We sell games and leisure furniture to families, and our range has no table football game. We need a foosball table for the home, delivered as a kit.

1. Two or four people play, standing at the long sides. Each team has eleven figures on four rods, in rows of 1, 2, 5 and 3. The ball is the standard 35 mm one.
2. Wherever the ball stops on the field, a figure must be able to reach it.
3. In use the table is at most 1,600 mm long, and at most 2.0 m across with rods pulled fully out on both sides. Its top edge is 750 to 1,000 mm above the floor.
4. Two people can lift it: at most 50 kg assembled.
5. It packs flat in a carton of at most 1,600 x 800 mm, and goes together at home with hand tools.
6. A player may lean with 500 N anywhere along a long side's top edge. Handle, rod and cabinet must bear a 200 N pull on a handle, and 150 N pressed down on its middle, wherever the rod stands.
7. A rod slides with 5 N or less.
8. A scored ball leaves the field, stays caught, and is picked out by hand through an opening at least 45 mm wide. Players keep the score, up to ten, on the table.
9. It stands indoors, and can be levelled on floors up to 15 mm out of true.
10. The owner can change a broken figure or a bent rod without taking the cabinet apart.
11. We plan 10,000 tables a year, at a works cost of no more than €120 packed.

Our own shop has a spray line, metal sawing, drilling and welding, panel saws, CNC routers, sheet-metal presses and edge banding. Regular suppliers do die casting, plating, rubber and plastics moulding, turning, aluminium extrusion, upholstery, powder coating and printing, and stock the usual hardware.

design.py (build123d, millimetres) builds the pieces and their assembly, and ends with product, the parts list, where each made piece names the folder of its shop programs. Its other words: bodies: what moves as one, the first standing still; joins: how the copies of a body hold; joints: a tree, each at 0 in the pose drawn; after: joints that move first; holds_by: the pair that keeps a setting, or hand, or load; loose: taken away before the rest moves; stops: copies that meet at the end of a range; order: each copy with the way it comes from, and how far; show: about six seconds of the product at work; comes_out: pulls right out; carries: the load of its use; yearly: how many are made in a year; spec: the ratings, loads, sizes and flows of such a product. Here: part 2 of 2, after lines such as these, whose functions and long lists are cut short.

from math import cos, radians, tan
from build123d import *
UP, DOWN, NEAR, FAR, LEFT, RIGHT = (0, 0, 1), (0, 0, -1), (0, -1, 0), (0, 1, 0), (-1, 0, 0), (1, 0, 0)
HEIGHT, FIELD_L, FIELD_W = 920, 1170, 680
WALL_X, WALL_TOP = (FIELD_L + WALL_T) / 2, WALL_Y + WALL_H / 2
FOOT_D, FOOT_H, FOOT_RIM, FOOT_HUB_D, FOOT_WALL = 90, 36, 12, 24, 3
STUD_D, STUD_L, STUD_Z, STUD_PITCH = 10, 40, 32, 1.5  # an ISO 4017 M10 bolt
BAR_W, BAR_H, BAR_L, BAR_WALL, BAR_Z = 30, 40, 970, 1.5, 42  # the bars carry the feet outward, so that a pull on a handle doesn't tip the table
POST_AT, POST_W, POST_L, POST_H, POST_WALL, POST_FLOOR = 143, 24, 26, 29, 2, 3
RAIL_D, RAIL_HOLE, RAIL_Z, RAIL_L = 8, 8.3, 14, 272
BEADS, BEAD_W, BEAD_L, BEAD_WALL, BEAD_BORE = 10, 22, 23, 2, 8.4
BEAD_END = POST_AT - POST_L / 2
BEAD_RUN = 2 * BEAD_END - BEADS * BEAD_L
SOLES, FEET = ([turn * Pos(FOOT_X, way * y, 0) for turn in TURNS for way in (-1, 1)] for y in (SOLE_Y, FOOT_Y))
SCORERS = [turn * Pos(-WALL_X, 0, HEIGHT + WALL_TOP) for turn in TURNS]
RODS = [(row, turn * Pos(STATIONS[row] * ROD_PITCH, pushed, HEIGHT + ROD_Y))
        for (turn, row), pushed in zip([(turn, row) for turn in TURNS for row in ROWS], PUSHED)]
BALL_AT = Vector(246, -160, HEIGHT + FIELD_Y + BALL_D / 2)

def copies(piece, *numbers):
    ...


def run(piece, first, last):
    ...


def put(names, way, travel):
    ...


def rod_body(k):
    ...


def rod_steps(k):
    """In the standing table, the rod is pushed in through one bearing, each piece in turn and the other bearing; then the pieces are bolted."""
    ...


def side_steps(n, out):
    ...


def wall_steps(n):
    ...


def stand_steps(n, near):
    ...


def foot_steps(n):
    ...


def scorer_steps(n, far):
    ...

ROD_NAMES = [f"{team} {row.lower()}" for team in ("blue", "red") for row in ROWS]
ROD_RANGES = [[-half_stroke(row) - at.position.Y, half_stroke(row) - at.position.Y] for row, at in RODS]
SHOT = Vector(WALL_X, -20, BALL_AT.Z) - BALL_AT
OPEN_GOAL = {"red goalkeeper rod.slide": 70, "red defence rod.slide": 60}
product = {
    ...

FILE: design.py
    "bodies": {
        "cabinet": ["Side panel-1"],
        **{name: rod_body(k) for k, name in enumerate(ROD_NAMES)},
        **{f"bead {n}": copies("Score bead", n) for n in range(1, 2 * BEADS + 1)},
        **{f"foot {n}": [f"Foot-{n}", f"Foot stud-{n}"] for n in range(1, 5)},
        "ball": ["Ball-1"],
    },

    "joins": [
        *[[f"{edge} band-{n}", f"{board}-{n}", "glue"] for edge, board in (("Side", "Side panel"), ("Wall", "End wall"), ("Goal", "End wall")) for n in (1, 2)],
        *[[f"Cross band-{n}", f"Cross panel-{(n + 1) // 2}", "glue"] for n in range(1, 5)],
        *[[f"Foot-{n}", f"Foot stud-{n}", "overmould"] for n in range(1, 5)],
        *[[f"Corner ramp-{n}", "Playfield-1", "glue"] for n in range(1, 5)],
        *[[copy, f"{row}-{k // 4 + 1}", "press"] for k, (row, _) in enumerate(RODS)
          for copy in (f"Handle-{k + 1}", f"End cap-{k + 1}", *run("Bumper", 2 * k + 1, 2 * k + 2))],
    ],
    "joints": [
        # Nothing sets a rod: a hand moves it, and the bearings' friction leaves it where it is let go
        *[{"name": name, "type": "turn-slide", "on": "cabinet", "moves": name, "at": list(at.position), "axis": FAR, "range": span, "holds_by": "hand"}
          for name, (_, at), span in zip(ROD_NAMES, RODS, ROD_RANGES)],
        *[{"name": f"bead {BEADS * s + k + 1}", "type": "slide", "on": "cabinet", "moves": f"bead {BEADS * s + k + 1}",
           "at": list((at * Pos(0, BEAD_END - (k + 0.5) * BEAD_L, RAIL_Z)).position), "axis": (NEAR, FAR)[s], "range": [0, BEAD_RUN],
           "after": {f"bead {BEADS * s + ahead + 1}": BEAD_RUN for ahead in range(BEADS - 1, k, -1)}}
          for s, at in enumerate(SCORERS) for k in range(BEADS)],
        *[{"name": f"foot {n}", "type": "screw", "on": "cabinet", "moves": f"foot {n}", "at": list(at.position), "axis": UP, "pitch": STUD_PITCH,
           "range": [360 * (BAR_Z - z) / STUD_PITCH for z in (STUD_Z + STUD_L + 1, FOOT_H)], "comes_out": True} for n, at in enumerate(FEET, 1)],
        {"name": "ball", "type": "slide", "on": "cabinet", "moves": "ball", "at": list(BALL_AT), "axis": list(SHOT.normalized()), "range": [0, 420], "loose": True, "after": OPEN_GOAL},
    ],
    "stops": [
        *[{"joint": f"{name}.slide", "at": ROD_RANGES[k][end],
           "between": [f"Bumper-{2 * k + 1 + (end + k // 4) % 2}", f"Bearing-{k + 1 if end else (k + 4) % 8 + 9}"]}
          for k, name in enumerate(ROD_NAMES) for end in (0, 1)],
    ],
    "order": [
        {"group": "far side", "steps": side_steps(1, 1)}, {"put": ["@far side"]},
        {"group": "field", "steps": [{"put": ["Playfield-1"]}, put(run("Corner ramp", 1, 4), UP, 30)]}, put(["@field"], NEAR, 30),
        {"group": "left wall", "steps": wall_steps(1)}, put(["@left wall"], LEFT, 150),
        {"group": "right wall", "steps": wall_steps(2)}, put(["@right wall"], RIGHT, 150),
        put(run("Corner washer", 1, 4), FAR, 10), put(run("Corner screw", 1, 4), FAR, 80),
        put(run("Beam", 1, 2), DOWN, 200),
        {"group": "near side", "steps": side_steps(2, -1)}, put(["@near side"], NEAR, 30),
        put(run("Corner washer", 5, 8), NEAR, 10), put(run("Corner screw", 5, 8), NEAR, 80),
        # The stands go in before the tie rods draw the sides together
        {"group": "right stand", "steps": stand_steps(1, -1)}, put(["@right stand"], DOWN, 150),
        {"group": "left stand", "steps": stand_steps(2, 1)}, put(["@left stand"], DOWN, 150),
        put(run("Tie rod", 1, 2), NEAR, 750), put(run("Sleeve nut", 1, 2), FAR, 40), put(run("Sleeve nut", 3, 4), NEAR, 40),
        *[put(run(piece, first, first + 5), way, travel) for n, out, inward in ((1, FAR, NEAR), (7, NEAR, FAR))
          for piece, first, way, travel in (("Leg washer", n, out, 10), ("Leg bolt", n, out, 60), ("Leg washer", n + 12, inward, 20), ("Leg nut", n, inward, 20))],
        put(run("Foot bar", 1, 2), DOWN, 30), put(run("Bar bolt", 1, 4), DOWN, 110),
        *[step for n in range(1, 5) for step in ({"group": f"foot {n}", "steps": foot_steps(n)}, put([f"@foot {n}"], DOWN, STUD_L))],
        *[step for k in range(len(RODS)) for step in rod_steps(k)],
        put(run("Handle", 1, 4) + run("End cap", 5, 8), NEAR, 130), put(run("Handle", 5, 8) + run("End cap", 1, 4), FAR, 130),
        put(["Goal pocket-1"], LEFT, 100), put(run("Pocket screw", 1, 4), LEFT, 30),
        put(["Goal pocket-2"], RIGHT, 100), put(run("Pocket screw", 5, 8), RIGHT, 30),
        {"group": "left scorer", "steps": scorer_steps(1, 1)}, put(["@left scorer"], UP, 30),
        {"group": "right scorer", "steps": scorer_steps(2, -1)}, put(["@right scorer"], UP, 30),
        put(run("Post screw", 1, 4), UP, 60), {"put": ["Ball-1"], "path": [[44, 0, 0], [0, 0, 150]]},
    ],
    "show": [
        {"move": {"blue midfield rod.slide": -80, "red midfield rod.slide": 90, "blue defence rod.slide": -150, "red attack rod.slide": 120, "blue goalkeeper rod.slide": -90}, "seconds": 1.3},
        {"move": {"blue attack rod.turn": 70, "blue midfield rod.turn": -360, **OPEN_GOAL}, "seconds": 1.2},
        {"move": {"blue attack rod.slide": -28}, "seconds": 0.7},
        {"move": {"blue attack rod.turn": 0}, "seconds": 0.3},
        {"move": {"blue attack rod.turn": -50, "ball": 420}, "seconds": 0.9},
        {"move": {"blue attack rod.turn": 0, f"bead {BEADS}": BEAD_RUN}, "seconds": 1.2},
    ],
    "carries": [{"on": ["Side panel-2"], "newtons": 500}],
    "spec": {"size": [1432, None, HEIGHT + WALL_TOP + POST_H], "grams": 45000,
             "loads": [{"on": "Handle-4", "newtons": 200, "way": NEAR}, {"on": "Handle-2", "newtons": 150, "way": DOWN}]},
}
